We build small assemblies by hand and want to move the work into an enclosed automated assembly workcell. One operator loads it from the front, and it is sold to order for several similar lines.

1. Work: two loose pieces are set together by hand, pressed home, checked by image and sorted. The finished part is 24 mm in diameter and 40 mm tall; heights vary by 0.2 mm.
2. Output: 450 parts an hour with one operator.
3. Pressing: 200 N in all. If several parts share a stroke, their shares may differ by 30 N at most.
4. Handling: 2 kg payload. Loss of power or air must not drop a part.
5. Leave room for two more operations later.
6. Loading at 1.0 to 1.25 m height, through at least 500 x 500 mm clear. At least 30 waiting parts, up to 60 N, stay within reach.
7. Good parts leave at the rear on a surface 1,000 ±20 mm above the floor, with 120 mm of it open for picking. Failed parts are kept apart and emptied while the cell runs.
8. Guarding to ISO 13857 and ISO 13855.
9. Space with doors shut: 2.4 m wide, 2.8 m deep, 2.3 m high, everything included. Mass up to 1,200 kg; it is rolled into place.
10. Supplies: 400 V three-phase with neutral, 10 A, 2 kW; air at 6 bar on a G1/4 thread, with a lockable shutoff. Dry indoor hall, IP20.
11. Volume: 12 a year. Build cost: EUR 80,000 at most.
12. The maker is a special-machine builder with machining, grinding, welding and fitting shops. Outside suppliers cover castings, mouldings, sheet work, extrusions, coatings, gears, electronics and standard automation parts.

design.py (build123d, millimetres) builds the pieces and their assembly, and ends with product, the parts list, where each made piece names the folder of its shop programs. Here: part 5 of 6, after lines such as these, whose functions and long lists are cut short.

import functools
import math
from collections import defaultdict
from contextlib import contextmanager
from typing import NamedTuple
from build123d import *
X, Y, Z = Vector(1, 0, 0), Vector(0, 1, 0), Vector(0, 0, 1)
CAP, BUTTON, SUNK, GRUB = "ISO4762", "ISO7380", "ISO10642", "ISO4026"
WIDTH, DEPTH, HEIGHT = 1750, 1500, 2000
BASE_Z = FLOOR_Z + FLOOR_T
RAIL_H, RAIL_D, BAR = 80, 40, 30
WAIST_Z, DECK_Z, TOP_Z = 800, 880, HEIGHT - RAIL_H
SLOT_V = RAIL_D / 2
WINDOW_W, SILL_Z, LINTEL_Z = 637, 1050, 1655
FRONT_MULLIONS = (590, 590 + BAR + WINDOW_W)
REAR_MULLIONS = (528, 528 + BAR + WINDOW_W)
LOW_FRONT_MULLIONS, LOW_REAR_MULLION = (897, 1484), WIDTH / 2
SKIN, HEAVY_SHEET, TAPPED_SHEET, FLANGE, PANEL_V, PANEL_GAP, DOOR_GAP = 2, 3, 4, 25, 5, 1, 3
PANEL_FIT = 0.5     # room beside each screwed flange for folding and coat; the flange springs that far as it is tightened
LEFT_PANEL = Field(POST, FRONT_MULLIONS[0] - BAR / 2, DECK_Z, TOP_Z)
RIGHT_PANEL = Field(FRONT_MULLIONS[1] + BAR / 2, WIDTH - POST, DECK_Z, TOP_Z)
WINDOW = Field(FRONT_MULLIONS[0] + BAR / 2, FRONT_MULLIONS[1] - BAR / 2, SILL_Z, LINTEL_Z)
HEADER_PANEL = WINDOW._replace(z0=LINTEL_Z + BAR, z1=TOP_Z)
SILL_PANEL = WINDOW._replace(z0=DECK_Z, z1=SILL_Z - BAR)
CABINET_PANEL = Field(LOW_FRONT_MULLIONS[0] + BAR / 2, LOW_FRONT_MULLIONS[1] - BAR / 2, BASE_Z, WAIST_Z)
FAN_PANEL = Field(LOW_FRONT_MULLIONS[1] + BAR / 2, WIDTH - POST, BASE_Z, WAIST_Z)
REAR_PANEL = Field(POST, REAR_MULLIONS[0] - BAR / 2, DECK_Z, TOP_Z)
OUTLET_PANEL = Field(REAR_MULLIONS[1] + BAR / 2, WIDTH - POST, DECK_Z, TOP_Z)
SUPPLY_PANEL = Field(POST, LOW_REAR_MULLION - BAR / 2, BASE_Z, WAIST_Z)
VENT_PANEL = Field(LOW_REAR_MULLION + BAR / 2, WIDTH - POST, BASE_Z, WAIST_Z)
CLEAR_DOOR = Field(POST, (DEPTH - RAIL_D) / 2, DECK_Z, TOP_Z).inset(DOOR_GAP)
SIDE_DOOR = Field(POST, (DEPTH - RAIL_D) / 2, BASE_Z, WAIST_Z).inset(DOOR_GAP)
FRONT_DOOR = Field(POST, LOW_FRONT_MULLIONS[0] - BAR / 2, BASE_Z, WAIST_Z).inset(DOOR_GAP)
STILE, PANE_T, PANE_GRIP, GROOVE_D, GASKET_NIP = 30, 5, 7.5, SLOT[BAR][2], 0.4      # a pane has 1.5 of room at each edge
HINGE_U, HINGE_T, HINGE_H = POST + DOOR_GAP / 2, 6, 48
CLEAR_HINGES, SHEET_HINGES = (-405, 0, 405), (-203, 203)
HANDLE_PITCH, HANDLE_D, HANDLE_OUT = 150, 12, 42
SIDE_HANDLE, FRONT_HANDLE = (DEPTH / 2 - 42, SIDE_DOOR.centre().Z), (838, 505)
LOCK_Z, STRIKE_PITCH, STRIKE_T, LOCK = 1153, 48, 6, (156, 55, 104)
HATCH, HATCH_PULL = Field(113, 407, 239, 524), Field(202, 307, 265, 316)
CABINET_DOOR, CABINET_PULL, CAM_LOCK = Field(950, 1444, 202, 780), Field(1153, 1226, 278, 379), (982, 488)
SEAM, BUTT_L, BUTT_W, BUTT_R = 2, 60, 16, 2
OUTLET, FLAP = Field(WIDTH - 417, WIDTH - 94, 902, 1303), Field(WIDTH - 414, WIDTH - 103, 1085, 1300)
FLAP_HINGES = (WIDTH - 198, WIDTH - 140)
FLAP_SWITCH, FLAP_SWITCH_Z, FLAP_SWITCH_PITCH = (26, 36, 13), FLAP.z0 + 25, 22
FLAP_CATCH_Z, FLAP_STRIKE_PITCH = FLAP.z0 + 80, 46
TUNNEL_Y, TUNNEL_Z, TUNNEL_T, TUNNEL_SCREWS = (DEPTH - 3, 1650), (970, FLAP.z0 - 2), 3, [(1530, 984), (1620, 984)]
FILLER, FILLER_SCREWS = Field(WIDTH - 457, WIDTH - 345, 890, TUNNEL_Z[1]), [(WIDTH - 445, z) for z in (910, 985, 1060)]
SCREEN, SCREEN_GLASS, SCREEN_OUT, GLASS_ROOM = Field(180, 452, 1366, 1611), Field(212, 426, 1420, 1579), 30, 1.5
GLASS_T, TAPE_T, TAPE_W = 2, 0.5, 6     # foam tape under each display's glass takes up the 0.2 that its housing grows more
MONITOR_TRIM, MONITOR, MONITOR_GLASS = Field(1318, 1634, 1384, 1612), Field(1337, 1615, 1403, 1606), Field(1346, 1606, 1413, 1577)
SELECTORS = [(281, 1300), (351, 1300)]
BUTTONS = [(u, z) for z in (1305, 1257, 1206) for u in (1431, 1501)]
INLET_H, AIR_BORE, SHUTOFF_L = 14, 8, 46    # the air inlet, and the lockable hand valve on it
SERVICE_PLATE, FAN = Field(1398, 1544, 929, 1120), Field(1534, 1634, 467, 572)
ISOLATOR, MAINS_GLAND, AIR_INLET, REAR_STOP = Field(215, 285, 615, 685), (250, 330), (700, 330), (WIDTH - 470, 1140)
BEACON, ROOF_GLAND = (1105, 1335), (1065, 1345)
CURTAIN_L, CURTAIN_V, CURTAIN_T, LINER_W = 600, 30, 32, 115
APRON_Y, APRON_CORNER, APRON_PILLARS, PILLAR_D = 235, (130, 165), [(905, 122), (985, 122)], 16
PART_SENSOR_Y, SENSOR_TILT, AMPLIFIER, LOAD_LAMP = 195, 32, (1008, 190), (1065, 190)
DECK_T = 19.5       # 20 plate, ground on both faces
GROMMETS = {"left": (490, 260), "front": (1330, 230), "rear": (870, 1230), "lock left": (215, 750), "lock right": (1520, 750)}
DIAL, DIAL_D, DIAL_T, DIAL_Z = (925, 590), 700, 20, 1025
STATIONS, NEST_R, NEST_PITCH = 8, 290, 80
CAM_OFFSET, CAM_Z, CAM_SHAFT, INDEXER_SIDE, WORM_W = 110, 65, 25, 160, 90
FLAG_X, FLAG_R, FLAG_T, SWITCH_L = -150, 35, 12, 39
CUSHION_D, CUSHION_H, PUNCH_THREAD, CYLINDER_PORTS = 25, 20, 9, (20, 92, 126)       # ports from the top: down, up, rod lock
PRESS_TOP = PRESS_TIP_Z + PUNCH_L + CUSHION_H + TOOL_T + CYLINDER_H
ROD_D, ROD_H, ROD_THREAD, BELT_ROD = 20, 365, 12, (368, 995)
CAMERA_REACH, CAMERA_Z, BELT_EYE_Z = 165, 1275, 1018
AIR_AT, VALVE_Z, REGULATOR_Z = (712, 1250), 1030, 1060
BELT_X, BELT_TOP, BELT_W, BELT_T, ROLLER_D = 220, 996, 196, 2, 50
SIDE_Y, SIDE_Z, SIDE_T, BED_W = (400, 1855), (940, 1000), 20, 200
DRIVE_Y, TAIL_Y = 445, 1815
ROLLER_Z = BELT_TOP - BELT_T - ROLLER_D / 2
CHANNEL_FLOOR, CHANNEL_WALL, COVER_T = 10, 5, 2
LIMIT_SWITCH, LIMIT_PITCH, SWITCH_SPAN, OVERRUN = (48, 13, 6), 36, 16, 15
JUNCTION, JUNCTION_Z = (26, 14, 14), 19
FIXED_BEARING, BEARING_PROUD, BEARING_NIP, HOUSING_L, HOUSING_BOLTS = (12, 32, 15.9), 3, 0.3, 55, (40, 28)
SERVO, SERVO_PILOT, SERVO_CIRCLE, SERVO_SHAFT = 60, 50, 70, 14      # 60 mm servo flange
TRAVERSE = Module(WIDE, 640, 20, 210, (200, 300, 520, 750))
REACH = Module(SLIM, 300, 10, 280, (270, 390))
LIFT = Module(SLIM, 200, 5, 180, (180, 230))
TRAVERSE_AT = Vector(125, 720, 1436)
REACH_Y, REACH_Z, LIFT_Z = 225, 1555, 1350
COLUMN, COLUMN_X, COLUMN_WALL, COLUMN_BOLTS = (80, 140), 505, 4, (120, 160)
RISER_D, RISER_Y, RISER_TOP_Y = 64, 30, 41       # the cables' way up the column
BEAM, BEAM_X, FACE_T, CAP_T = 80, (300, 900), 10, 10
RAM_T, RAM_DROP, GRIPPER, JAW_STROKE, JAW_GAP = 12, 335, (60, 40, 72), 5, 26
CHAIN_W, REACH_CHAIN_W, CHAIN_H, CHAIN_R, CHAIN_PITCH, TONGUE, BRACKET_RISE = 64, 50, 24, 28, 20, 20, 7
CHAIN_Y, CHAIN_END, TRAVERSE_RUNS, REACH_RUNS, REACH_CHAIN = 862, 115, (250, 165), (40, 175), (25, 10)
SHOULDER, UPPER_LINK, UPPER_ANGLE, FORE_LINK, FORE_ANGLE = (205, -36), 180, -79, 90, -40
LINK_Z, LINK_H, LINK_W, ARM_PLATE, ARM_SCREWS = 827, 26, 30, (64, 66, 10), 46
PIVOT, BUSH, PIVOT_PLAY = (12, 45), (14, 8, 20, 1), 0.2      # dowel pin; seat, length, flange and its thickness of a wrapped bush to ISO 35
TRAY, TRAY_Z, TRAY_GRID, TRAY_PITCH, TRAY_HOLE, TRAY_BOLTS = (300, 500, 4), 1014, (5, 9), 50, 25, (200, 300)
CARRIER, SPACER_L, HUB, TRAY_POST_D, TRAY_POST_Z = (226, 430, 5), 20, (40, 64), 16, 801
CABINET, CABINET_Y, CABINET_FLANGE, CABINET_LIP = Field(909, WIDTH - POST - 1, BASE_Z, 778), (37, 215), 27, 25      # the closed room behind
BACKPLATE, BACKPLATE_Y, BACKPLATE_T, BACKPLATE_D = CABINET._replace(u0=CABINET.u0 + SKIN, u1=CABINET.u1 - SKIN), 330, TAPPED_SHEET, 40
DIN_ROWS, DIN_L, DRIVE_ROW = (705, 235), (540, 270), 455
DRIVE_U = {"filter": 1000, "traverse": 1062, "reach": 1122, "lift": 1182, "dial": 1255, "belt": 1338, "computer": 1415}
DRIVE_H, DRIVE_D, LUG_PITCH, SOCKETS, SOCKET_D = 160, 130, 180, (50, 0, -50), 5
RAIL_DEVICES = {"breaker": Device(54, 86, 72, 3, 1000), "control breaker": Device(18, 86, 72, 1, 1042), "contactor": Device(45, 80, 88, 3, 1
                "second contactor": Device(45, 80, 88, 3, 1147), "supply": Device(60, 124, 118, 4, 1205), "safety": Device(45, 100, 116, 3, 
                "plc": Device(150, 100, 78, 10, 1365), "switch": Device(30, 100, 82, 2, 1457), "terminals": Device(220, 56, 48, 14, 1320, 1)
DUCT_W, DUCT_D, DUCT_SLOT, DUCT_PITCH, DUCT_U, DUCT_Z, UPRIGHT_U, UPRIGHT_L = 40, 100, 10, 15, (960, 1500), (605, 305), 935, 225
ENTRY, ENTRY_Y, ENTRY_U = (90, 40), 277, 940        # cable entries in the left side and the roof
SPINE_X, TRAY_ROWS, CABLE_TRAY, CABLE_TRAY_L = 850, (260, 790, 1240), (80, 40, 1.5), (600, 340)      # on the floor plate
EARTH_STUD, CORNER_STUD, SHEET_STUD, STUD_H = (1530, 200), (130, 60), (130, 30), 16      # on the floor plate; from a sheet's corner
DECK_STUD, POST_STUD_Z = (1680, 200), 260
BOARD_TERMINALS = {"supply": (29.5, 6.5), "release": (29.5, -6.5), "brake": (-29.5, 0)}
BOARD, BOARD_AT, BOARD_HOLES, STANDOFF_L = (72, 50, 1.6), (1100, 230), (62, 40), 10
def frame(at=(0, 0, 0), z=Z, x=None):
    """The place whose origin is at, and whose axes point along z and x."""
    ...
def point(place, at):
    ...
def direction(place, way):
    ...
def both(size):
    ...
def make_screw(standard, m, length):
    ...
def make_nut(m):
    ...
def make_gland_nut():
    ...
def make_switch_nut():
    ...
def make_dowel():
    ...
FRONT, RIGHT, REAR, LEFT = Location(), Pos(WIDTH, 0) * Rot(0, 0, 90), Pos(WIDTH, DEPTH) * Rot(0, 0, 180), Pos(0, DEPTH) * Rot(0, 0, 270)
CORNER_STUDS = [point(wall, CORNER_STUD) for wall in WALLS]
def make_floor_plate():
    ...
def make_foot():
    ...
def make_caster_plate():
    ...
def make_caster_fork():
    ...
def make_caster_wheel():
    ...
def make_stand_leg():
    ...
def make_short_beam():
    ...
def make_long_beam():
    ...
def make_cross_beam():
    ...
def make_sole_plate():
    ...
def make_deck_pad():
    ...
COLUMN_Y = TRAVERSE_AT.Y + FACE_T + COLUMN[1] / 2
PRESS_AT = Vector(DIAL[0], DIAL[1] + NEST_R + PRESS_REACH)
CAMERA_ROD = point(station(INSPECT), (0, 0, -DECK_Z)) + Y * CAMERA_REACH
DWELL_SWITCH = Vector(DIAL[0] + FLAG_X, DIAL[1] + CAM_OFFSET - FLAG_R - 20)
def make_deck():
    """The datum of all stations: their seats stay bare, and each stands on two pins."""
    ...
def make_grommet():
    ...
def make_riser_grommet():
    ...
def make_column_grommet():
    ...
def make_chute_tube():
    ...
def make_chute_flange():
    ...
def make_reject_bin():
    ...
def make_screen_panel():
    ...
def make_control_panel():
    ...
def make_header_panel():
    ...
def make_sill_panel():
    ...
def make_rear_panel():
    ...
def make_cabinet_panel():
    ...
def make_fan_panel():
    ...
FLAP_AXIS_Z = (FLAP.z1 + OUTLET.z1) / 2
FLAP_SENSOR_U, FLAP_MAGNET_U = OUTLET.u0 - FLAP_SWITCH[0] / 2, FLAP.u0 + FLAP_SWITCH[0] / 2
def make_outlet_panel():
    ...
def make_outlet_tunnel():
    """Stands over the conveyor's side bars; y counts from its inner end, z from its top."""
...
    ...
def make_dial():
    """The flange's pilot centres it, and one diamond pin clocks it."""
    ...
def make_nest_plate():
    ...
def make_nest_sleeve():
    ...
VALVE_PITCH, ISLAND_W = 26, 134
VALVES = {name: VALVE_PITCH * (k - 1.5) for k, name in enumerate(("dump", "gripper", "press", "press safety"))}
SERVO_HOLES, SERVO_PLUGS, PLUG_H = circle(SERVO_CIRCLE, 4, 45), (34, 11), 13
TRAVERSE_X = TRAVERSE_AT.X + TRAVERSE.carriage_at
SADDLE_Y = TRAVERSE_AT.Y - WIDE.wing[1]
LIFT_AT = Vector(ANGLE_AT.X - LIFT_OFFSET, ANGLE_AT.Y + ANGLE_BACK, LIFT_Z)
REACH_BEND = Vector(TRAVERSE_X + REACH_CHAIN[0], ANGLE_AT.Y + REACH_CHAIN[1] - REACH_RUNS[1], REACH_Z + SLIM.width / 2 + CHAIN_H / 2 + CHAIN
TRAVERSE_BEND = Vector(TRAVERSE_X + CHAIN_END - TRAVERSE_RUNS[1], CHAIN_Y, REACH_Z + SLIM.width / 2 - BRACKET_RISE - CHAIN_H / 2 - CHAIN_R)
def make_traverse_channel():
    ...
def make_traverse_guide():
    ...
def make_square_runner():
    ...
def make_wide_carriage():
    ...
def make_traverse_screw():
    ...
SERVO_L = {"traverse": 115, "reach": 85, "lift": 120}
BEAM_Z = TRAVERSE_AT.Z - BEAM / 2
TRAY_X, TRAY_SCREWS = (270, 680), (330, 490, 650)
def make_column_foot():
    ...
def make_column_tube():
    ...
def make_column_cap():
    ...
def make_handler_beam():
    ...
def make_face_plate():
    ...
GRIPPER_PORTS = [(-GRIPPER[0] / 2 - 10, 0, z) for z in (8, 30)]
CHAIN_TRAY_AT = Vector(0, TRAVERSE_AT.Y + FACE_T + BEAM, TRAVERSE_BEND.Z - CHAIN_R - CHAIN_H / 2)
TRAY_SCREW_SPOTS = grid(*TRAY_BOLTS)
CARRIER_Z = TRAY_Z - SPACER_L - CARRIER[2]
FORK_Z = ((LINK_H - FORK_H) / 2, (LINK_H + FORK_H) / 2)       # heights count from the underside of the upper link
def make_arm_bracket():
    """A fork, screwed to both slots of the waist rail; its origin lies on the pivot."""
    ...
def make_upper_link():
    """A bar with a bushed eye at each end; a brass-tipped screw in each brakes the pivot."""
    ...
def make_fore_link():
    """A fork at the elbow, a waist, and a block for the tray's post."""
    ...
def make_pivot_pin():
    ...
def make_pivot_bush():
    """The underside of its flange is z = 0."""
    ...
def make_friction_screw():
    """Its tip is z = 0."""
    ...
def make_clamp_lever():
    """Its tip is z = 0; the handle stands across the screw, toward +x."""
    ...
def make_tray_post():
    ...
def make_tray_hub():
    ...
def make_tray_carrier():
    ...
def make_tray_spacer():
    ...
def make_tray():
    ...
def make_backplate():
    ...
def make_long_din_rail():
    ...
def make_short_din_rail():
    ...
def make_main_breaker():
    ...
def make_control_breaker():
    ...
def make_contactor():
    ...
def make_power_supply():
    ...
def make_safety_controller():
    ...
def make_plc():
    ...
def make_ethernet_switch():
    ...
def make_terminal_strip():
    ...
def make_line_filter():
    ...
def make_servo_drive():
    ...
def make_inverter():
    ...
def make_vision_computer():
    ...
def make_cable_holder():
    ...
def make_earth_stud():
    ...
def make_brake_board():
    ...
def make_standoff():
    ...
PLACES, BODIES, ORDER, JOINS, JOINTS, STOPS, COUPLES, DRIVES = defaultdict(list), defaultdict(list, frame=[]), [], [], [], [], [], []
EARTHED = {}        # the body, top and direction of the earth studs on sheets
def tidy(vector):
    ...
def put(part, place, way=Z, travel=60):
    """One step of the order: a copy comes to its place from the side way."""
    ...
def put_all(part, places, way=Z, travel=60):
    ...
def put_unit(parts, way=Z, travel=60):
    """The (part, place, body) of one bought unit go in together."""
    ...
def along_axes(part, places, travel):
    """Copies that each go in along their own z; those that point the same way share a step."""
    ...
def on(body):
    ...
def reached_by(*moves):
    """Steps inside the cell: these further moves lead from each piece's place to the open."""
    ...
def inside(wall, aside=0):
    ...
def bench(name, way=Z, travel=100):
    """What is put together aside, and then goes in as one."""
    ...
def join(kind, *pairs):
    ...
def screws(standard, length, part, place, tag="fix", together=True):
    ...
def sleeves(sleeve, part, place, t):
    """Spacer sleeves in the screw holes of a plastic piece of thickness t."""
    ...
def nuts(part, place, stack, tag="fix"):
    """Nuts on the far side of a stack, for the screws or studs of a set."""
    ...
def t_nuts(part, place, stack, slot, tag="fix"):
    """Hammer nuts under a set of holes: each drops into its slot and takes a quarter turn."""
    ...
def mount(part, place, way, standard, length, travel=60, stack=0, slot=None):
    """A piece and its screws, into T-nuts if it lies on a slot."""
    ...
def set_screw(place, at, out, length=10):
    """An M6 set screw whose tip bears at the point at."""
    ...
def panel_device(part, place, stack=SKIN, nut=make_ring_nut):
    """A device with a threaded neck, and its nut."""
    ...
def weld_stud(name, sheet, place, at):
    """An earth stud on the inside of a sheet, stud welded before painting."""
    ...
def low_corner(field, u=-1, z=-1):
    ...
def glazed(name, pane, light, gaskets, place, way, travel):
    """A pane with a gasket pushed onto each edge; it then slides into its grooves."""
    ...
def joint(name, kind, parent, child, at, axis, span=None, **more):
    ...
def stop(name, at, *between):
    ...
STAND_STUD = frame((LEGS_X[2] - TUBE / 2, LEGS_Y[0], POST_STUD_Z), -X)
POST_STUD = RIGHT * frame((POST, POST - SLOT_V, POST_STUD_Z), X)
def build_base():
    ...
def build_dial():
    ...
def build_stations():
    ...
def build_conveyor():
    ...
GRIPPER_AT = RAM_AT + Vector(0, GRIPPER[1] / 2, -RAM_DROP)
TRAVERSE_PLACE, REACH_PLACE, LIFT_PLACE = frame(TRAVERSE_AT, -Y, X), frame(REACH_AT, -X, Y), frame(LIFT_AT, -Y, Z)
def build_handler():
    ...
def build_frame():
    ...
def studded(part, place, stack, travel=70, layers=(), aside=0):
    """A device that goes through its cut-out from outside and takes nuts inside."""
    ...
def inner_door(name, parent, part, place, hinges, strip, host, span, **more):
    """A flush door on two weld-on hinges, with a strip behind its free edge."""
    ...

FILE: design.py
def build_walls():
    def field_place(wall, field):
        return wall * Pos(*field.centre(PANEL_V))

    def button_place(wall, at, v=PANEL_V):
        return wall * frame((at[0], v, at[1]), -Y)

    put_all(make_apron_pillar(), [Pos(*at, DECK_Z) for at in APRON_PILLARS], Z, 20)
    with reached_by(Z * 150):
        t_nuts(make_apron(), Pos(*APRON_AT), SKIN, X)
    put(make_apron(), Pos(*APRON_AT), Z, 40)
    with reached_by(-Z * 80):
        screws(BUTTON, 10, make_apron(), Pos(*APRON_AT))
    screws(CAP, 10, make_apron(), Pos(*APRON_AT), "pillars")
    for part, at in zip((make_part_sensor(), make_part_sensor(), make_load_lamp(), make_amplifier()), APRON_DEVICES + [AMPLIFIER]):
        panel_device(part, Pos(*at, SILL_Z))
    shift = REAR_MULLIONS[0] - FRONT_MULLIONS[0]
    rear = lambda field: field._replace(u0=field.u0 + shift, u1=field.u1 + shift)
    for wall, part, field in ((FRONT, make_screen_panel(), LEFT_PANEL), (FRONT, make_control_panel(), RIGHT_PANEL), (FRONT, make_header_panel(), HEADER_PANEL),
                              (FRONT, make_sill_panel(), SILL_PANEL), (FRONT, make_fan_panel(), FAN_PANEL), (REAR, make_rear_panel(), REAR_PANEL),
                              (REAR, make_header_panel(), rear(HEADER_PANEL)), (REAR, make_sill_panel(), rear(SILL_PANEL)), (REAR, make_outlet_panel(), OUTLET_PANEL),
                              (REAR, make_vent_panel(), VENT_PANEL)):
        place = field_place(wall, field)
        t_nuts(part, place, SKIN + PANEL_FIT, Z)
        put(part, place, direction(wall, -Y), 400)
        with inside(wall, -160 * (field is FAN_PANEL)):
            screws(BUTTON, 10, part, place)
    studded(make_filter_fan(), field_place(FRONT, FAN), SKIN, aside=-200)
    place = field_place(REAR, SUPPLY_PANEL)
    t_nuts(make_supply_panel(), place, SKIN + PANEL_FIT, Z)
    with bench("supply panel", Y):
        weld_stud("supply panel", put(make_supply_panel(), place), place, low_corner(SUPPLY_PANEL))
    with inside(REAR):
        screws(BUTTON, 10, make_supply_panel(), place)
    place, door = field_place(FRONT, CABINET_PANEL), field_place(FRONT, CABINET_DOOR)
    t_nuts(make_cabinet_panel(), place, SKIN + PANEL_FIT, Z)
    with bench("cabinet front", -Y):
        host = put(make_cabinet_panel(), place)
        hinges = [door * frame((CABINET_DOOR.w / 2 + BUTT_R + 0.5, 0, z), -Z, -X) for z in both(400)]
        inner_door("cabinet door", "frame", make_cabinet_door(), door, hinges, door * Pos(-CABINET_DOOR.w / 2 - 1, SKIN, 150), host, (0, 170), after={"cabinet lock": 90})
        lock = Pos(CAM_LOCK[0], PANEL_V, CAM_LOCK[1])
        with on("cabinet door"):
            weld_stud("cabinet door", "Cabinet door-1", door, low_corner(CABINET_DOOR, u=1))
            studded(make_cabinet_pull(), field_place(FRONT, CABINET_PULL), SKIN)
            put_unit([(make_lock_barrel(), lock), (make_lock_spindle(), lock, "cabinet lock")], -Y, 25)
            put(make_barrel_nut(), lock * frame((0, SKIN, 0), Y), Y, 20)
        with on("cabinet lock"):
            mount(make_lock_cam(), lock * Pos(0, CAM_SEAT), Y, BUTTON, 8, 30)
    with inside(FRONT):     # these are driven through the open door
        screws(BUTTON, 10, make_cabinet_panel(), place)
    joint("cabinet lock", "hinge", "cabinet door", "cabinet lock", lock.position, Y, (0, 90), holds_by="hand")
    glass = Pos(*SCREEN_GLASS.centre(PANEL_V + 3 - SCREEN_OUT))
    studded(make_touch_screen(), field_place(FRONT, SCREEN), SKIN, layers=[(make_touch_tape(), glass * Pos(0, GLASS_T)), (make_touch_glass(), glass)])
    put(make_monitor_trim(), Pos(*MONITOR_TRIM.centre(PANEL_V - SKIN)), -Y)
    glass = Pos(*MONITOR_GLASS.centre(PANEL_V - SKIN - 4.5))
    studded(make_monitor(), Pos(*MONITOR.centre(PANEL_V - SKIN)), 2 * SKIN, layers=[(make_monitor_tape(), glass * Pos(0, GLASS_T)), (make_monitor_glass(), glass)])
    plate = Pos(*SERVICE_PLATE.centre(PANEL_V - SKIN))
    mount(make_service_plate(), plate, -Y, BUTTON, 10)
    with inside(FRONT):
        nuts(make_service_plate(), plate, 2 * SKIN)
    studded(make_main_switch(), field_place(REAR, ISOLATOR), SKIN)
    for wall, at in ((FRONT, BUTTONS[4]), (REAR, REAR_STOP)):
        put(make_stop_disc(), button_place(wall, at), direction(wall, -Y))
        panel_device(make_emergency_stop(), button_place(wall, at, PANEL_V - 2), SKIN + 2)
    for make, at in zip((make_stop_button, make_run_button, make_reset_button, make_step_button, *[make_selector] * 3), BUTTONS[:4] + BUTTONS[5:] + SELECTORS):
        panel_device(make(), button_place(FRONT, at))
    panel_device(make_gland(), button_place(REAR, MAINS_GLAND), nut=make_gland_nut)
    panel_device(make_air_inlet(), button_place(REAR, AIR_INLET), nut=make_gland_nut)
    put(make_shutoff_valve(), button_place(REAR, AIR_INLET, PANEL_V - INLET_H), Y, 20)
    for u, inward in ((WINDOW.u0, X), (WINDOW.u1, -X)):
        jamb = frame((u, CURTAIN_V, WINDOW.centre().Z), Z * inward.X, inward)
        t_nuts(make_curtain_bar(), jamb * Pos(2 * SKIN), 4 + 2 * SKIN, Z)
        put(make_jamb_liner(), jamb, inward, 40)
        put(make_curtain_channel(), jamb * Pos(SKIN), inward, 40)
        put(make_curtain_bar(), jamb * Pos(2 * SKIN), inward, 40)
        with reached_by(inward * 25, -Y * 100):
            screws(CAP, 16, make_curtain_bar(), jamb * Pos(2 * SKIN))
    with on("outlet flap"):
        put(make_outlet_flap(), field_place(REAR, FLAP), Y, 40)
    fixed, moving = ("frame", FLAP_SENSOR_U, make_outlet_panel(), OUTLET_PANEL), ("outlet flap", FLAP_MAGNET_U, make_outlet_flap(), FLAP)
    halves = []
    for (body, u, sheet, field), half, tag, z, t, length in ((fixed, make_flap_switch(), "switch", FLAP_SWITCH_Z, FLAP_SWITCH[2], 20),
                                                             (moving, make_flap_actuator(), "switch", FLAP_SWITCH_Z, FLAP_SWITCH[2], 20),
                                                             (fixed, make_flap_strike(), "catch", FLAP_CATCH_Z, SKIN, 10),
                                                             (moving, make_flap_catch(), "catch", FLAP_CATCH_Z, FLAP_SWITCH[2], 20)):
        with on(body):
            screws(BUTTON, length, sheet, field_place(REAR, field), tag)
            with inside(REAR):
                halves.append(put(half, REAR * Pos(u, PANEL_V + SKIN, z), -Y, 40))
                nuts(sheet, field_place(REAR, field), SKIN + t, tag)
    for u in FLAP_HINGES:
        hinge = REAR * frame((u, PANEL_V + SKIN + HINGE_T, FLAP_AXIS_Z), -X, -Z)
        with inside(REAR):
            hang_leaves(hinge, "outlet flap")
            screws(SUNK, 16, make_hinge_fixed_leaf(), hinge)
        nuts(make_hinge_fixed_leaf(), hinge, HINGE_T + SKIN)
        with on("outlet flap"):
            nuts(make_hinge_door_leaf(), hinge, HINGE_T + SKIN)
    joint("outlet flap", "hinge", "frame", "outlet flap", hinge.position, direction(hinge, -Z), (0, 175), holds_by="hand")
    stop("outlet flap", 0, *halves[2:])
    filler = REAR * Pos(*FILLER.centre(PANEL_V - PANE_T))
    put(make_outlet_filler(), filler, Y)
    sleeves(make_filler_sleeve(), make_outlet_filler(), filler, PANE_T)
    screws(BUTTON, 12, make_outlet_filler(), filler)
    with inside(REAR):
        nuts(make_outlet_filler(), filler, PANE_T + SKIN)
    tunnel = Pos(BELT_X, TUNNEL_Y[0], TUNNEL_Z[1])
    put(make_outlet_tunnel(), tunnel)
    sleeves(make_tunnel_sleeve(), make_outlet_tunnel(), tunnel, TUNNEL_T)
    screws(BUTTON, 10, make_outlet_tunnel(), tunnel)


def hang_leaves(hinge, body, sheet=False):
    """A hinge, screwed to its door."""
    leaves = put_unit([(make_hinge_fixed_leaf(), hinge, "frame"), (make_hinge_door_leaf(), hinge, body)], direction(hinge, -Y), 20)
    with on(body):
        screws(SUNK, 16, make_hinge_door_leaf(), hinge)
        if sheet:
            nuts(make_hinge_door_leaf(), hinge, HINGE_T + SKIN)
    return leaves


@contextmanager
def hung_door(name, place, w, heights, sheet):
    """A door that is built on the bench and hung on a corner post; in place, x runs from its hinges to its handle."""
    hinges = [place * Pos(-(w + DOOR_GAP) / 2, -HINGE_T, z) for z in heights]
    for hinge in hinges:
        t_nuts(make_hinge_fixed_leaf(), hinge, HINGE_T, Z)
    with bench(name, direction(place, -Y), 50), on(name):
        yield
        for hinge in hinges:
            leaves = hang_leaves(hinge, name, sheet)
    for hinge in hinges:
        screws(SUNK, 16, make_hinge_fixed_leaf(), hinge)
    joint(name, "hinge", "frame", name, hinges[0].position, direction(hinges[0], -Z), (0, 180))
    stop(name, 180, *leaves)


def door_handle(place):
    """The handle of a sheet door, with the catch's strike behind it."""
    put(make_handle(), place, direction(place, -Y))
    return mount(make_catch_strike(), place * Pos(0, SKIN), direction(place, Y), BUTTON, 12, 30)


def build_doors():
    w, h = CLEAR_DOOR.w, CLEAR_DOOR.h
    for wall, where in ((LEFT, "left"), (RIGHT, "right")):
        out, middle = direction(wall, -Y), wall * Pos(DEPTH / 2)
        with reached_by(direction(wall, X) * 150):
            lock = mount(make_guard_lock(), middle * Pos(0, RAIL_D, LOCK_Z), -out, CAP, 20, 10, 12, Z)
        for side, number in ((1, 1), (-1, 2)):
            turn = Rot(0, 0 if side > 0 else 180, 0)
            place = middle * Pos(side * (CLEAR_DOOR.centre().X - DEPTH / 2), 0, CLEAR_DOOR.centre().Z) * turn
            name, across, core = f"{where} clear door {number}", direction(place, X), place * Pos(0, STILE / 2)
            edge = middle * Pos(side * (CLEAR_DOOR.u1 - STILE / 2 - DEPTH / 2), 0, CLEAR_DOOR.centre().Z)
            stiles = core * Pos((STILE - w) / 2), edge * Pos(0, STILE / 2) * Rot(0, 0, 90 + 90 * side)
            with hung_door(name, place, w, CLEAR_HINGES, sheet=False):
                put(make_hinge_stile(), stiles[0])
                put_all(make_door_rail(), [core * frame(way * (h - STILE) / 2, X, -way) for way in (Z, -Z)], across)
                screws(CAP, 40, make_hinge_stile(), stiles[0], "corners")
                glazed(f"{name} pane", make_door_pane(), DOOR_LIGHT, (make_stile_gasket(), make_door_rail_gasket()), core * frame(z=-Y), across, w)
                put(make_lock_stile(), stiles[1], across)
                screws(CAP, 40, make_lock_stile(), stiles[1], "corners")
                put(make_handle(), edge, out)
                along_axes(make_screw(CAP, 6, 40), [edge * frame((0, STILE, z), Y) for z in both(HANDLE_PITCH)], 42)
                level = edge * Pos(0, 0, LOCK_Z - CLEAR_DOOR.centre().Z)
                strike = put(make_lock_strike(), level * Pos(0, STILE), -out)
                along_axes(make_screw(BUTTON, 5, 35), [level * frame((0, 0, k * STRIKE_PITCH), -Y) for k in (-1, 0, 1)], 37)
            stop(name, 0, strike, lock)
            name, level = f"{where} low door {number}", SIDE_DOOR.centre().Z
            with reached_by(across * -100):
                catch = mount(make_side_catch(), middle * Pos(0, RAIL_D, level + side * 25) * turn * Rot(0, 180, 0), -out, BUTTON, 12, 45, 4, Z)
            place = middle * Pos(side * (SIDE_DOOR.centre().X - DEPTH / 2), 0, level) * turn
            with hung_door(name, place, SIDE_DOOR.w, SHEET_HINGES, sheet=True):
                weld_stud(name, put(make_side_door(), place), place, low_corner(SIDE_DOOR, z=-side))
                strike = door_handle(place * Pos(SIDE_HANDLE[0] - SIDE_DOOR.centre().X))
            stop(name, 0, strike, catch)
    with reached_by(-X * 100):
        catch = mount(make_front_catch(), Pos(LOW_FRONT_MULLIONS[0], SLOT_V + BAR / 2, FRONT_HANDLE[1]) * Rot(0, 180, 0), Y, BUTTON, 12, 45, 4, Z)
    place, hatch = Pos(*FRONT_DOOR.centre()), Pos(*HATCH.centre())
    with hung_door("front door", place, FRONT_DOOR.w, SHEET_HINGES, sheet=True):
        host = put(make_front_door(), place)
        hinges = [hatch * frame((u, 0, HATCH.h / 2 + BUTT_R + 0.5), X, -Z) for u in both(180)]
        inner_door("hatch", "front door", make_hatch(), hatch, hinges, hatch * Pos(100, SKIN, -HATCH.h / 2 - 1) * Rot(0, 90, 0), host, (0, 170))
        weld_stud("front door", host, place, low_corner(FRONT_DOOR))
        with on("hatch"):
            studded(make_hatch_pull(), Pos(*HATCH_PULL.centre()), SKIN)
        strike = door_handle(Pos(FRONT_HANDLE[0], 0, FRONT_HANDLE[1]))
    stop("front door", 0, strike, catch)

def build_roof():
    for part, y in zip((make_front_roof(), make_middle_roof(), make_rear_roof()), ROOF_FIELDS):
        place = Pos(WIDTH / 2, sum(y) / 2, HEIGHT)
        t_nuts(part, place, SKIN + PANEL_FIT, X)
        put(part, place)
        with reached_by(-Z * 100):
            screws(BUTTON, 10, part, place)
    panel_device(make_beacon(), Pos(*BEACON, HEIGHT))
    panel_device(make_gland(), Pos(*ROOF_GLAND, HEIGHT), nut=make_gland_nut)


def build_tray_arm():
    shoulder = Pos(*SHOULDER, LINK_Z)
    upper = shoulder * Rot(0, 0, UPPER_ANGLE)
    fore = upper * Pos(UPPER_LINK) * Rot(0, 0, FORE_ANGLE - UPPER_ANGLE)
    post, eyes = Pos(*point(fore, (FORE_LINK, 0, FORK_Z[1]))), (upper, upper * Pos(UPPER_LINK))
    bracket = mount(make_arm_bracket(), shoulder, -Y, BUTTON, 20, 30, ARM_PLATE[2], X)
    with bench("upper link", direction(upper, X), 50), on("arm shoulder"):
        arm = put(make_upper_link(), upper)
        join("press", *((bush, arm) for bush in along_axes(make_pivot_bush(), [eye * seat for eye in eyes for seat in (Pos(0, 0, LINK_H), frame(z=-Z))], 12)))
    with on("arm elbow"):
        fork = put(make_fore_link(), fore, direction(fore, X), 50)
    # the ranges end where the tray meets the guard; with the tray lifted off, the shoulder too swings 180 degrees
    for parent, name, eye, body, host, span, after in (("frame", "arm shoulder", eyes[0], "frame", bracket, (-85, 16), {"arm elbow": -15}),
                                                       ("arm shoulder", "arm elbow", eyes[1], "arm elbow", fork, (-146, 63), {"arm shoulder": -11, "tray": 50})):
        with on(body):
            pin = put(make_pivot_pin(), eye * Pos(0, 0, (LINK_H - PIVOT[1]) / 2))
        with on("arm shoulder"):
            brake = along_axes(make_friction_screw(), [eye * frame((0, PIVOT[0] / 2, LINK_H / 2), Y)], 12)[0]
        join("press", (pin, host))
        joint(name, "hinge", parent, name, eye.position, Z, span, after=after, holds_by=[brake, pin])
    carrier = Pos(post.position.X, post.position.Y, CARRIER_Z)
    tray = carrier * Pos(0, 0, TRAY_Z - CARRIER_Z)
    with bench("tray", Z, 80), on("tray"):
        pin = put(make_tray_post(), post)
        put(make_tray_hub(), carrier)
        set_screw(carrier, (0, TRAY_POST_D / 2, 15 - HUB[1]), Y)
        mount(make_tray_carrier(), carrier, Z, BUTTON, 16)
        put_all(make_tray_spacer(), [carrier * Pos(*at, CARRIER[2]) for at in TRAY_SCREW_SPOTS])
        screws(BUTTON, 12, make_tray_carrier(), carrier, "spacers")
        mount(make_tray(), tray, Z, BUTTON, 12)
    with on("arm elbow"):
        lever = along_axes(make_clamp_lever(), [fore * frame((FORE_LINK, 0.03 - TRAY_POST_D / 2, LINK_H / 2), -Y, X)], 20)[0]
    joint("tray", "hinge", "arm elbow", "tray", post.position, Z, after={"arm elbow": -50}, holds_by=[lever, pin], lifts_off=True)


# ---------------------------------------------------------------- wiring
POWER, SERVO_LEAD, SIGNAL, NETWORK, EARTH, AIR = "black rubber", "#2a2a2c rubber", "#55575a rubber", "#3c3c48 rubber", "green and yellow plastic", "#c8ccd2 plastic"
MOTORS = ("belt", "dial", "lift", "reach", "traverse")
DUCT_LANES, TRAY_LANES, FRONT_Y, RUN_Z = (300, 255), (20, -20), 175, DECK_Z + 20     # signals, power; in front of the drives; over the deck
CABLES, HELD = [], []


def lead(d, finish, *route):
    """A cable along straight runs with rounded corners. A body's name holds for the corners after it; a fourth number is a corner's radius."""
    corners, body = [], "frame"
    for entry in route:
        if isinstance(entry, str):
            body = entry
        elif not corners or (Vector(*tuple(entry)[:3]) - corners[-1][1]).length > 0.01:
            corners.append((body, Vector(*tuple(entry)[:3]), (*entry, 4 * d)[3]))
    runs = [b[1] - a[1] for a, b in zip(corners, corners[1:])]
    cuts = [0, *(radius * math.tan(math.radians(before.get_angle(after)) / 2) for (_, _, radius), before, after in zip(corners[1:], runs, runs[1:])), 0]
    for k, run in enumerate(runs):      # two bends share a short run
        over = max(1, (cuts[k] + cuts[k + 1]) / run.length)
        cuts[k:k + 2] = cuts[k] / over, cuts[k + 1] / over
    through = [(*corners[0][:2], runs[0])]
    for (body, at, _), cut, before, after in zip(corners[1:], cuts[1:], runs, runs[1:]):
        through += [(body, at - before.normalized() * cut, before), (body, at + after.normalized() * cut, after)]
    through.append((*corners[-1][:2], runs[-1]))
    apart = [b for a, b in zip([None] + through, through) if a is None or (b[1] - a[1]).length > 0.5]
    CABLES.append({"d": d, "finish": finish, "through": [[body, tidy(at), tidy(way.normalized())] for body, at, way in apart]})


def slot(u):
    """The middle of the duct's slot that is nearest."""
    return DUCT_U[0] + DUCT_PITCH * ((u - DUCT_U[0]) // DUCT_PITCH + 0.5)


def terminal(name, pole):
    """The way from a rail device's terminal into its duct."""
    device = RAIL_DEVICES[name]
    u, y = slot(device.u + (pole + 0.5 - device.poles / 2) * device.w / device.poles), BACKPLATE_Y + 28 - device.depth
    way = 1 if device.row else -1
    return [Vector(u, y, DIN_ROWS[device.row] + way * device.h / 2), Vector(u, y, DUCT_Z[device.row] + way * DUCT_W / 4)]


def strip(pole):
    return terminal("terminals", pole)


def socket(name, number, shift=0):
    return Vector(DRIVE_U[name] + 5 * (number - 1), BACKPLATE_Y - DRIVE_D + SOCKET_D, DRIVE_ROW + SOCKETS[number] + shift)


def plug(name, number, shift=0, power=False):
    """The way from a drive's socket along its own front into a duct: the lowest socket's goes down."""
    at, y, low = socket(name, number, shift), DUCT_LANES[power], number == 2
    z = DRIVE_ROW + (DRIVE_H / 2 + 20) * (-1 if low else 1)
    return [at, Vector(at.X, FRONT_Y, at.Z), Vector(at.X, FRONT_Y, z), Vector(slot(DRIVE_U[name]), y, z), Vector(slot(DRIVE_U[name]), y, DUCT_Z[low])]


def board_terminal(name):
    x, z = (a + b for a, b in zip(BOARD_AT, BOARD_TERMINALS[name]))
    y = DUCT_LANES[0] - 5
    return [Vector(x, BACKPLATE_Y - STANDOFF_L - BOARD[2], z), Vector(x, y, z), Vector(slot(x), y, DUCT_Z[1])]


def ducted(d, finish, a, b):
    """A lead between two devices; from one duct to the other it takes the upright one."""
    y = DUCT_LANES[finish == POWER]
    lead(d, finish, *a, *[(UPRIGHT_U, y, end[-1].Z) for end in (a, b) if abs(a[-1].Z - b[-1].Z) > DUCT_W], *b[::-1])


def looped(d, finish, sockets):
    """Short leads from each drive to its neighbour."""
    for a, b in zip(sockets, sockets[1:]):
        lead(d, finish, a, a - Y * 20, b - Y * 20, b)


def in_tray(power=False):
    """The place of the next lead in its lane of a tray: beside the divider, and over the floor."""
    return TRAY_LANES[power] + 5 * (len(CABLES) % 4 - 1.5), BASE_Z + 11 + 7 * (len(CABLES) // 4 % 3)


def along_trays(y0, x, y, power=False):
    """Along the spine from y0, then along the row of trays nearest to y, as far as x."""
    (lane, z), row = in_tray(power), min(TRAY_ROWS, key=lambda row: abs(row - y))
    spine = [(SPINE_X + lane, y0, z)] * (abs(y0 - row) > 100)
    return *spine, (SPINE_X + lane, row + lane, z), *[(x, row + lane, z)] * (abs(x - SPINE_X) > 100)


def to_base(start, x, y, power=False):
    """From a device out through the cabinet's side and along the trays to the floor near x and y."""
    depth = DUCT_LANES[power] + 4 * (len(CABLES) % 5 - 2)
    upright = [(UPRIGHT_U, depth, z) for z in DUCT_Z if start[-1].Z > DRIVE_ROW]
    return *start, *upright, (SPINE_X + in_tray(power)[0], depth, DUCT_Z[1]), *along_trays(depth, x, y, power)


def to_deck(start, grommet, x, y, z=RUN_Z, power=False):
    """From a device up through a grommet, x and y from its middle, to the height z; the front one is reached over the cabinet's roof."""
    x, y, depth = GROMMETS[grommet][0] + x, GROMMETS[grommet][1] + y, ENTRY_Y + 15 + y
    if grommet == "front":
        return *start, (UPRIGHT_U, depth, start[-1].Z), (ENTRY_U, depth, CABINET.z1 + 30), (x, y, CABINET.z1 + 30), (x, y, z)
    return *to_base(start, x, y, power), (x, y, CABINET.z1), (x, y, z)


def held(route, *corners):
    """The route goes on over the deck to the corners, with a holder in the middle of each run."""
    points = [Vector(route[-1]), *(Vector(x, y, RUN_Z) for x, y in corners)]
    HELD.extend(frame((a + b) / 2 - Z * (RUN_Z - DECK_Z), Z, b - a) for a, b in zip(points, points[1:]))
    return *route, *points[1:]


def build_cable_holders():
    join("magnet", *((name, "Deck-1") for name in put_all(make_cable_holder(), HELD, Z, 30)))


def wire_panel():
    mains, isolator = point(REAR, (MAINS_GLAND[0], 0, MAINS_GLAND[1])), point(REAR, ISOLATOR.centre(PANEL_V + 60))
    back = isolator.Y - 55
    lead(11, POWER, mains + Y * 21, (mains.X, back, mains.Z), (mains.X, back, isolator.Z - 14), isolator - Z * 14)
    for d, finish, start, end in ((9, POWER, terminal("breaker", 2), isolator + Z * 14), (5, EARTH, strip(12), isolator + X * 14)):
        lead(d, finish, *to_base(start, end.X - 30, TRAY_ROWS[2], True), (end.X, back - 40, end.Z), end)
    out, into = terminal("breaker", 1), plug("filter", 0)
    lead(7, POWER, out[0], (out[0].X, out[0].Y, into[2].Z), *into[2::-1])
    for d, a, b in ((7, plug("filter", 2, power=True), terminal("contactor", 0)), (7, terminal("contactor", 1), terminal("second contactor", 0)),
                    (5, plug("filter", 1, power=True), terminal("control breaker", 0)), (5, terminal("control breaker", 0), terminal("supply", 1)), (5, terminal("supply", 3), strip(0)),
                    *((6, terminal("second contactor", pole), plug(name, 0, 8, True)) for pole, name in zip((2, 1, 0, 2, 1), MOTORS))):
        ducted(d, POWER, a, b)
    for a, b in ((strip(1), terminal("safety", 0)), (strip(2), terminal("plc", 0)), (strip(3), terminal("switch", 0)), (strip(9), plug("computer", 2)),
                 (terminal("safety", 0), terminal("contactor", 2)), (terminal("safety", 1), terminal("second contactor", 2)),       # coils
                 (terminal("safety", 1), plug("belt", 1, -6)), (strip(10), plug("belt", 1, 10)),        # safe stop and control supply of the drives
                 (strip(4), terminal("plc", 4)), (strip(5), terminal("safety", 2)), (strip(0), board_terminal("supply")), (plug("lift", 2, 12), board_terminal("release"))):
        ducted(4, SIGNAL, a, b)
    for shift in (-6, 10):
        looped(4, SIGNAL, [socket(name, 1, shift) for name in MOTORS])
    for a, b in ((terminal("plc", 0), plug("belt", 0, -8)), (terminal("plc", 7), terminal("switch", 0)), (terminal("switch", 1), plug("computer", 0))):
        ducted(5, NETWORK, a, b)
    looped(5, NETWORK, [socket(name, 0, -8) for name in MOTORS])
    fan, x = FAN.centre(PANEL_V + 34) + Vector(0, 0, -34), DUCT_U[1] + 45
    lead(4, SIGNAL, *strip(13), (x, DUCT_LANES[0], DUCT_Z[1]), (x, 90, DUCT_Z[1]), (fan.X, 90, fan.Z), fan)


def wire_earth():
    main, deck = Vector(*EARTH_STUD, BASE_Z + STUD_H), Vector(*DECK_STUD, DECK_Z - DECK_T - STUD_H)
    corners, (stand, post) = [Vector(at.X, at.Y, BASE_Z + STUD_H) for at in CORNER_STUDS], (point(stud, Z * STUD_H) for stud in (STAND_STUD, POST_STUD))
    lead(5, EARTH, *strip(13), (main.X, DUCT_LANES[1], DUCT_Z[1]), (main.X, main.Y, DUCT_Z[1]), main)
    lead(5, EARTH, main, main + Z * 25, stand - X * 30, stand)
    lead(5, EARTH, corners[1], (corners[1].X, corners[1].Y, 700), (deck.X, deck.Y, 770), deck)
    lead(5, EARTH, corners[1], (corners[1].X, corners[1].Y, post.Z), post)
    for body, end, inward in EARTHED.values():      # each strap hangs in a loop that lets its door open
        start = min([main, *corners], key=lambda stud: (stud - end).length)
        crest = end + inward * 50 + Z * 110
        lead(4, EARTH, start, (start.X, start.Y, crest.Z), body, crest, end + inward * 50, end)


def wire_controls():
    for grommet, start, end in (("left", terminal("switch", 1), SCREEN.centre(PANEL_V + 30)), ("front", plug("computer", 1), MONITOR.centre(PANEL_V + 33))):
        lead(6, NETWORK, *to_deck(start, grommet, -6, 10, RUN_Z + 8), (end.X, 80, RUN_Z + 8), (end.X, 80, end.Z), end)
        end -= X * 30
        lead(4, SIGNAL, *to_deck(strip(1 + (grommet == "front")), grommet, 2, 4, RUN_Z + 8), (end.X, 80, RUN_Z + 8), (end.X, 80, end.Z), end)
    for k, (u, z) in enumerate(SELECTORS + BUTTONS):
        grommet, start, x = "left" if (u, z) in SELECTORS else "front", terminal("safety", 2) if (u, z) == BUTTONS[4] else strip(4 + k), u + 5 * (k // 2)
        lead(4, SIGNAL, *to_deck(start, grommet, 5 * (k % 4) - 8, 5 * (k // 4) - 12), (x, 64, RUN_Z), (x, 64, z), (u, PANEL_V + (32 if (u, z) == BUTTONS[4] else 34), z))
    for grommet, pole, u, aside in (("left", 0, WINDOW.u0 + 20, -70), ("front", 1, WINDOW.u1 - 20, 70)):
        y, z = PANEL_V + LINER_W + 30, SILL_Z + 40
        lead(4, SIGNAL, *to_deck(terminal("safety", pole), grommet, -14, 0), (u + aside, y, RUN_Z), (u + aside, y, z), (u, y, z), (u, CURTAIN_V + 22.5, z))
    under, (x, y) = SILL_Z - 22, AMPLIFIER
    for at, aside in zip(APRON_DEVICES[:2], (-5, 0)):
        lead(4, SIGNAL, (*at, under), (*at, under - 40), (x + aside, y, under - 40), (x + aside, y, under))
    lead(4, SIGNAL, *held(to_deck(terminal("plc", 6), "front", 12, 4), (x + 5, y)), (x + 5, y, under))
    lead(4, SIGNAL, *to_deck(terminal("plc", 7), "front", 12, -2), (*LOAD_LAMP, RUN_Z), (*LOAD_LAMP, under))
    gland = RAIL_D + LOCK[1] - 12
    for grommet, x, y, pole in (("lock left", gland, 0, 0), ("lock right", WIDTH - gland, -10, 1)):
        lead(5, SIGNAL, *to_deck(terminal("safety", pole), grommet, 0, y, RUN_Z + 5), (x, DEPTH / 2, RUN_Z + 5), (x, DEPTH / 2, LOCK_Z - LOCK[2] / 2 - 30))
    end, y = point(REAR, (FLAP_SENSOR_U, PANEL_V + SKIN + FLAP_SWITCH[2] / 2, FLAP_SWITCH_Z - FLAP_SWITCH[1] / 2)), DEPTH - 70
    lead(4, SIGNAL, *held(to_deck(terminal("safety", 2), "rear", -4, 16), (end.X + 15, y)), (end.X, end.Y - 8, end.Z - 50), end - Z * 20, end)
    stop_button = point(REAR, (REAR_STOP[0], PANEL_V + 32, REAR_STOP[1]))
    lead(4, SIGNAL, *to_deck(terminal("safety", 2), "rear", -4, 11, RUN_Z + 5), (end.X + 15, y, RUN_Z + 5), (stop_button.X, y, stop_button.Z), stop_button)
    corner = point(REAR, (REAR_MULLIONS[0] - 15, 46))
    lead(4, SIGNAL, *held(to_deck(terminal("plc", 9), "rear", 12, 10), (corner.X, corner.Y)), (corner.X, corner.Y, TOP_Z - 20), (*BEACON, TOP_Z - 20), (*BEACON, HEIGHT - 34))
    x = corner.X + 6
    lead(6, NETWORK, *to_deck(terminal("switch", 1), "rear", 12, 3, RUN_Z + 5), (x, corner.Y, RUN_Z + 5), (x, corner.Y, TOP_Z - 20), (*ROOF_GLAND, TOP_Z - 20), (*ROOF_GLAND, HEIGHT + 26))


def wire_stations():
    box = Vector(DIAL[0] + INDEXER_SIDE + WORM_W / 2, DIAL[1] + CAM_OFFSET + 135, DECK_Z + CAM_Z - 200)
    lead(8, POWER, *to_base(plug("dial", 2, power=True), box.X, box.Y, True), (box.X, box.Y, 480), box)
    box = Vector(BELT_X + BED_W / 2 + SIDE_T + 100, DRIVE_Y - 105, ROLLER_Z)
    lead(7, POWER, *to_deck(plug("belt", 2, power=True), "left", 10, 0, box.Z, True), box + X * 60, box)
    end = DWELL_SWITCH + (0, 19 - SWITCH_L, DECK_Z + CAM_Z)
    lead(4, SIGNAL, *held(to_deck(terminal("plc", 2), "left", 2, 14), (end.X - 60, end.Y - 110)), end - Y * 40, end)
    end = Vector(BELT_ROD[0] + 24, BELT_ROD[1] - 24, BELT_EYE_Z)
    lead(4, SIGNAL, *held(to_deck(terminal("plc", 3), "lock left", 0, 12), (end.X + 25, end.Y)), end + X * 25, end)
    end, y = CAMERA_ROD + (0, -CAMERA_REACH, CAMERA_Z + 65), CAMERA_ROD.Y + 35
    lead(6, NETWORK, *to_deck(plug("computer", 0, 10), "rear", -8, -12, RUN_Z + 5), (end.X, y, RUN_Z + 5), (end.X, y, end.Z + 35), end + Z * 35, end)
    end += (14, 14, -10)
    lead(4, SIGNAL, *held(to_deck(strip(3), "rear", -4, -8), (end.X - 8, y)), (end.X, y, end.Z + 35), end + Z * 35, end)
    end = Vector(AIR_AT[0] + 21, AIR_AT[1] + 30, REGULATOR_Z + 14)      # pressure switch
    lead(4, SIGNAL, *to_deck(terminal("plc", 8), "rear", -14, 12, end.Z), (end.X + 60, end.Y, end.Z), end)
    end = Vector(DIAL[0] + 40, DIAL[1] + NEST_R + 21, PRESS_TOP - 50)
    lead(4, SIGNAL, *to_deck(terminal("plc", 9), "rear", 4, -14, RUN_Z + 15), (end.X, PRESS_AT.Y, RUN_Z + 15), (end.X, PRESS_AT.Y, end.Z), end)
    valves = Vector(AIR_AT[0] + ISLAND_W / 2, AIR_AT[1] - 14, VALVE_Z)
    for start, y, z in ((terminal("plc", 5), 2, 10), (terminal("safety", 0), -5, -10)):      # the 5/2 valves; the two safety valves
        lead(6, SIGNAL, *to_deck(start, "rear", -12, y, VALVE_Z + z), valves + Z * z)
    inlet, port = point(REAR, (AIR_INLET[0], PANEL_V + 22, AIR_INLET[1])), Vector(AIR_AT[0], AIR_AT[1] + 30, REGULATOR_Z - 8)
    x, y = GROMMETS["rear"][0], GROMMETS["rear"][1] + 12
    lead(8, AIR, inlet, inlet - Y * 60, (x, y, CABINET.z1 - 60), (x, y, port.Z), (x - 70, port.Y, port.Z), port + X * 33)
    lead(6, AIR, port - X * 33, port - X * 100, (port.X - 100, valves.Y, valves.Z), valves - X * ISLAND_W)
    for k, (start, drop) in enumerate(zip((valve_port("press", 1), valve_port("press", 0), valve_port("press safety", 0)), CYLINDER_PORTS)):
        end, x = Vector(DIAL[0], DIAL[1] + NEST_R + 35, PRESS_TOP - drop), DIAL[0] - 55 - 8 * k
        lead(6, AIR, start, start - Y * 60, (x, start.Y - 60, start.Z), (x, start.Y - 130, end.Z), (x, end.Y + 30, end.Z), end + Y * 30, end)


def valve_port(valve, port):
    return Vector(AIR_AT[0] + VALVES[valve], AIR_AT[1] - 62 - TAPPED_SHEET, VALVE_Z + both(30)[port])


def wire_handler():
    """Leads go up the column, and through the energy chains side by side, each in its lane."""
    def column(start, x, y, top, power=False):
        x, y = COLUMN_X + x, COLUMN_Y + y
        if isinstance(start, list):
            feed = to_base(start, x, y, power)
        else:       # from the valves, down through the rear grommet
            drop = Vector(*GROMMETS["rear"]) + (x - COLUMN_X + 10, -4)
            feed = start, start - Y * 25, (drop.X, start.Y - 25, 940), drop + Z * 940, drop + Z * CABINET.z1, *along_trays(drop.Y - 30, x, y)
        return *feed, (x, y, CABINET.z1), (x, y, top)

    def chain(bend, along, runs, bodies):
        low, high, r = bend - Z * CHAIN_R, bend + Z * CHAIN_R, CHAIN_R
        return bodies[0], low + along * runs[0], (*low - along * r, r), (*high - along * r, r), bodies[1], high + along * runs[1]

    def to_saddle(start, lane, power=False):
        side, y, top = TRAY_X[1] + 55 - lane, CHAIN_Y + lane, BEAM_Z + 42 - lane / 2
        return (*column(start, 0.55 * lane, RISER_TOP_Y + (-6 if power else 4), top, power), (side, y, top), (side, y, TRAVERSE_BEND.Z - CHAIN_R),
                *chain(TRAVERSE_BEND + Y * lane, X, TRAVERSE_RUNS, ("frame", "traverse")), (turn_x + lane, y, TRAVERSE_BEND.Z + CHAIN_R))

    def to_lift(start, lane, power=False):
        first, y, z = lane + (CHAIN_W - REACH_CHAIN_W) / 2, SADDLE_Y + 60 - lane, REACH_BEND.Z - CHAIN_R + 6
        return (*to_saddle(start, first, power), (turn_x + first, y, z), (REACH_BEND.X + lane, y, z), *chain(REACH_BEND + X * lane, Y, REACH_RUNS, ("traverse", "reach")),
                (REACH_BEND.X + lane, back + lane / 2, REACH_BEND.Z + CHAIN_R))

    def motor_plug(name, number):
        module, place = modules[name]
        return point(place, (module.length + HOUSING_L + SERVO_L[name] - SERVO_PLUGS[number], 0, module.section.axis - SERVO / 2 - PLUG_H))

    def switch_ends(name):
        module, place = modules[name]
        return [point(place, (x + a, (module.section.width + LIMIT_SWITCH[2]) / 2, module.section.switch)) for x in module.switches for a in both(LIMIT_SWITCH[0])]

    modules = {"traverse": (TRAVERSE, TRAVERSE_PLACE), "reach": (REACH, REACH_PLACE), "lift": (LIFT, LIFT_PLACE)}
    turn_x, back, left = TRAVERSE_X + CHAIN_END + 75, LIFT_AT.Y + 24, LIFT_AT.X - 58
    for k, (d, finish) in enumerate(((6, SERVO_LEAD), (5, NETWORK))):       # motor; encoder
        starts, power = {name: plug(name, 2 - k, 2 * k, k == 0) for name in modules}, k == 0
        end, y = motor_plug("traverse", k), RISER_TOP_Y - 13
        lead(d, finish, *column(starts["traverse"], 10 * k - 5, y, end.Z - 8 * k, power), (end.X, COLUMN_Y + y, end.Z - 8 * k), end + Y * 40, end)
        end, lane = motor_plug("reach", k), -25.5 + 6.5 * k
        lead(d, finish, *to_saddle(starts["reach"], lane, power), (turn_x + lane, end.Y, end.Z), end)
        end, lane = motor_plug("lift", k), 17.5 - 6.5 * k
        lead(d, finish, *to_lift(starts["lift"], lane, power), (REACH_BEND.X + lane, back + lane / 2, end.Z), (end.X, back + lane / 2, end.Z), end)
    end, lane = motor_plug("lift", 0) + X * 6, 5.5        # brake
    lead(4, SIGNAL, *to_lift(board_terminal("brake"), lane), (REACH_BEND.X + lane, back + lane / 2, end.Z), (end.X, back + lane / 2, end.Z), end)
    for k, (finish, start, port) in enumerate(zip((AIR, AIR, SIGNAL), (valve_port("gripper", 0), valve_port("gripper", 1), terminal("plc", 1)), (*GRIPPER_PORTS, (-GRIPPER[0] / 2, 0, -10)))):
        lane, end, crest = 5 * k - 14.5, GRIPPER_AT + port, REACH_BEND.Z + CHAIN_R + LIFT.stroke / 2 + 40       # the loop gives the lift its stroke
        x, y = left - 5 * k, back + lane / 2
        lead(4, finish, *to_lift(start, lane), (x, y, REACH_BEND.Z + CHAIN_R), (x, y, crest, 40), "lift", (x, end.Y, crest, 40), (x, end.Y, end.Z), end)
    for name, body in zip(modules, ("frame", "traverse", "reach")):     # each limit switch's lead joins the next one's
        lead(4, SIGNAL, body, *switch_ends(name)[1:3])
    box, end = point(TRAVERSE_PLACE, (-COVER_T - JUNCTION[2] / 2, 0, JUNCTION_Z)), switch_ends("traverse")[0]
    y, z = TRAVERSE_AT.Y + 6, box.Z - 6
    lead(4, SIGNAL, *column(plug("traverse", 1, -14), -14, RISER_TOP_Y - 8, z), (BEAM_X[0] - 20, CHAIN_TRAY_AT.Y + 10, z), (BEAM_X[0] - 50, y, z), (box.X, y, z), (box.X, box.Y + JUNCTION[1] / 2, z))
    lead(4, SIGNAL, box + Z * JUNCTION[0] / 2, box + Z * 30, (box.X - 10, end.Y, end.Z), end)
    end, lane, y = switch_ends("reach")[3], -13.5, SADDLE_Y + 40
    lead(4, SIGNAL, *to_saddle(plug("reach", 1, -14), lane), (turn_x + lane, y + 60, REACH_Z), (turn_x + lane, y, end.Z), (end.X, y, end.Z), end)
    end, lane, z = switch_ends("lift")[3], 0.5, REACH_BEND.Z + CHAIN_R
    lead(4, SIGNAL, *to_lift(plug("lift", 1, -14), lane), (end.X - 1, back, z), (end.X - 1, end.Y, z), end)


if __name__ == "__main__":
    for build in (wire_panel, wire_controls, wire_stations, wire_handler, build_base, build_cable_holders, build_dial, build_handler, build_conveyor, build_stations,
                  build_frame, build_roof, build_walls, build_doors, build_tray_arm, wire_earth):
        build()
    assembly = Compound(children=[
        *[place * make_floor_plate() for place in PLACES["Floor plate"]],  # Floor plate
        *[place * make_foot() for place in PLACES["Foot"]],  # Foot
        *[place * make_nut(16) for place in PLACES["Nut M16"]],  # Nut M16
        *[place * make_caster_plate() for place in PLACES["Caster plate"]],  # Caster plate
        *[place * make_caster_fork() for place in PLACES["Caster fork"]],  # Caster fork
        *[place * make_caster_wheel() for place in PLACES["Caster wheel"]],  # Caster wheel
        *[place * make_screw(CAP, 8, 20) for place in PLACES["Cap screw M8x20"]],  # Cap screw M8x20
        *[place * make_stand_leg() for place in PLACES["Stand leg"]],  # Stand leg
        *[place * make_cross_beam() for place in PLACES["Cross beam"]],  # Cross beam
        *[place * make_short_beam() for place in PLACES["Short beam"]],  # Short beam
        *[place * make_long_beam() for place in PLACES["Long beam"]],  # Long beam
        *[place * make_sole_plate() for place in PLACES["Sole plate"]],  # Sole plate
        *[place * make_deck_pad() for place in PLACES["Deck pad"]],  # Deck pad
        *[place * make_screw(CAP, 10, 25) for place in PLACES["Cap screw M10x25"]],  # Cap screw M10x25
        *[place * make_backplate() for place in PLACES["Backplate"]],  # Backplate
        *[place * make_long_din_rail() for place in PLACES["Long din rail"]],  # Long din rail
        *[place * make_screw(BUTTON, 4, 6) for place in PLACES["Button screw M4x6"]],  # Button screw M4x6
        *[place * make_short_din_rail() for place in PLACES["Short din rail"]],  # Short din rail
        *[place * make_main_breaker() for place in PLACES["Main breaker"]],  # Main breaker
        *[place * make_control_breaker() for place in PLACES["Control breaker"]],  # Control breaker
        *[place * make_contactor() for place in PLACES["Contactor"]],  # Contactor
        *[place * make_power_supply() for place in PLACES["Power supply"]],  # Power supply
        *[place * make_safety_controller() for place in PLACES["Safety controller"]],  # Safety controller
        *[place * make_plc() for place in PLACES["Plc"]],  # Plc
        *[place * make_ethernet_switch() for place in PLACES["Ethernet switch"]],  # Ethernet switch
        *[place * make_terminal_strip() for place in PLACES["Terminal strip"]],  # Terminal strip
        *[place * make_line_filter() for place in PLACES["Line filter"]],  # Line filter
        *[place * make_screw(BUTTON, 4, 8) for place in PLACES["Button screw M4x8"]],  # Button screw M4x8
        *[place * make_servo_drive() for place in PLACES["Servo drive"]],  # Servo drive
        *[place * make_inverter() for place in PLACES["Inverter"]],  # Inverter
        *[place * make_vision_computer() for place in PLACES["Vision computer"]],  # Vision computer
        *[place * make_standoff() for place in PLACES["Standoff"]],  # Standoff
        *[place * make_brake_board() for place in PLACES["Brake board"]],  # Brake board
        *[place * make_screw(CAP, 3, 6) for place in PLACES["Cap screw M3x6"]],  # Cap screw M3x6
        *[place * make_screw(BUTTON, 6, 12) for place in PLACES["Button screw M6x12"]],  # Button screw M6x12
        *[place * make_earth_stud() for place in PLACES["Earth stud"]],  # Earth stud
        *[place * make_reject_bin() for place in PLACES["Reject bin"]],  # Reject bin
        *[place * make_deck() for place in PLACES["Deck"]],  # Deck
        *[place * make_screw(SUNK, 10, 30) for place in PLACES["Countersunk screw M10x30"]],  # Countersunk screw M10x30
        *[place * make_grommet() for place in PLACES["Grommet"]],  # Grommet
        *[place * make_riser_grommet() for place in PLACES["Riser grommet"]],  # Riser grommet
        *[place * make_chute_tube() for place in PLACES["Chute tube"]],  # Chute tube
        *[place * make_chute_flange() for place in PLACES["Chute flange"]],  # Chute flange
        *[place * make_indexer_case() for place in PLACES["Indexer case"]],  # Indexer case
        *[place * make_indexer_turret() for place in PLACES["Indexer turret"]],  # Indexer turret
        *[place * make_indexer_camshaft() for place in PLACES["Indexer camshaft"]],  # Indexer camshaft

        *[place * make_camshaft_key() for place in PLACES["Camshaft key"]],  # Camshaft key
        *[place * make_dial_gearmotor() for place in PLACES["Dial gearmotor"]],  # Dial gearmotor
        *[place * make_dial_gearmotor_shaft() for place in PLACES["Dial gearmotor shaft"]],  # Dial gearmotor shaft
        *[place * make_screw(CAP, 8, 110) for place in PLACES["Cap screw M8x110"]],  # Cap screw M8x110
        *[place * make_end_washer() for place in PLACES["End washer"]],  # End washer
        *[place * make_dwell_flag() for place in PLACES["Dwell flag"]],  # Dwell flag
        *[place * make_screw(GRUB, 6, 10) for place in PLACES["Set screw M6x10"]],  # Set screw M6x10
        *[place * make_screw(CAP, 10, 35) for place in PLACES["Cap screw M10x35"]],  # Cap screw M10x35
        *[place * make_dwell_bracket() for place in PLACES["Dwell bracket"]],  # Dwell bracket
        *[place * make_switch_nut() for place in PLACES["Switch nut"]],  # Switch nut
        *[place * make_proximity_switch() for place in PLACES["Proximity switch"]],  # Proximity switch
        *[place * make_dowel() for place in PLACES["Dowel"]],  # Dowel
        *[place * make_dial() for place in PLACES["Dial"]],  # Dial
        *[place * make_screw(CAP, 8, 25) for place in PLACES["Cap screw M8x25"]],  # Cap screw M8x25
        *[place * make_nest_plate() for place in PLACES["Nest plate"]],  # Nest plate
        *[place * make_screw(CAP, 6, 20) for place in PLACES["Cap screw M6x20"]],  # Cap screw M6x20
        *[place * make_nest_sleeve() for place in PLACES["Nest sleeve"]],  # Nest sleeve
        *[place * make_screw(CAP, 6, 45) for place in PLACES["Cap screw M6x45"]],  # Cap screw M6x45
        *[place * make_column_foot() for place in PLACES["Column foot"]],  # Column foot
        *[place * make_column_tube() for place in PLACES["Column tube"]],  # Column tube
        *[place * make_column_cap() for place in PLACES["Column cap"]],  # Column cap
        *[place * make_handler_beam() for place in PLACES["Handler beam"]],  # Handler beam
        *[place * make_face_plate() for place in PLACES["Face plate"]],  # Face plate
        *[place * make_screw(CAP, 10, 30) for place in PLACES["Cap screw M10x30"]],  # Cap screw M10x30
        *[place * make_column_grommet() for place in PLACES["Column grommet"]],  # Column grommet
        *[place * make_traverse_channel() for place in PLACES["Traverse channel"]],  # Traverse channel
        *[place * make_traverse_guide() for place in PLACES["Traverse guide"]],  # Traverse guide
        *[place * make_screw(CAP, 4, 16) for place in PLACES["Cap screw M4x16"]],  # Cap screw M4x16
        *[place * make_square_runner() for place in PLACES["Square runner"]],  # Square runner
        *[place * make_wide_carriage() for place in PLACES["Wide carriage"]],  # Wide carriage
        *[place * make_screw(CAP, 4, 20) for place in PLACES["Cap screw M4x20"]],  # Cap screw M4x20
        *[place * make_traverse_screw() for place in PLACES["Traverse screw"]],  # Traverse screw
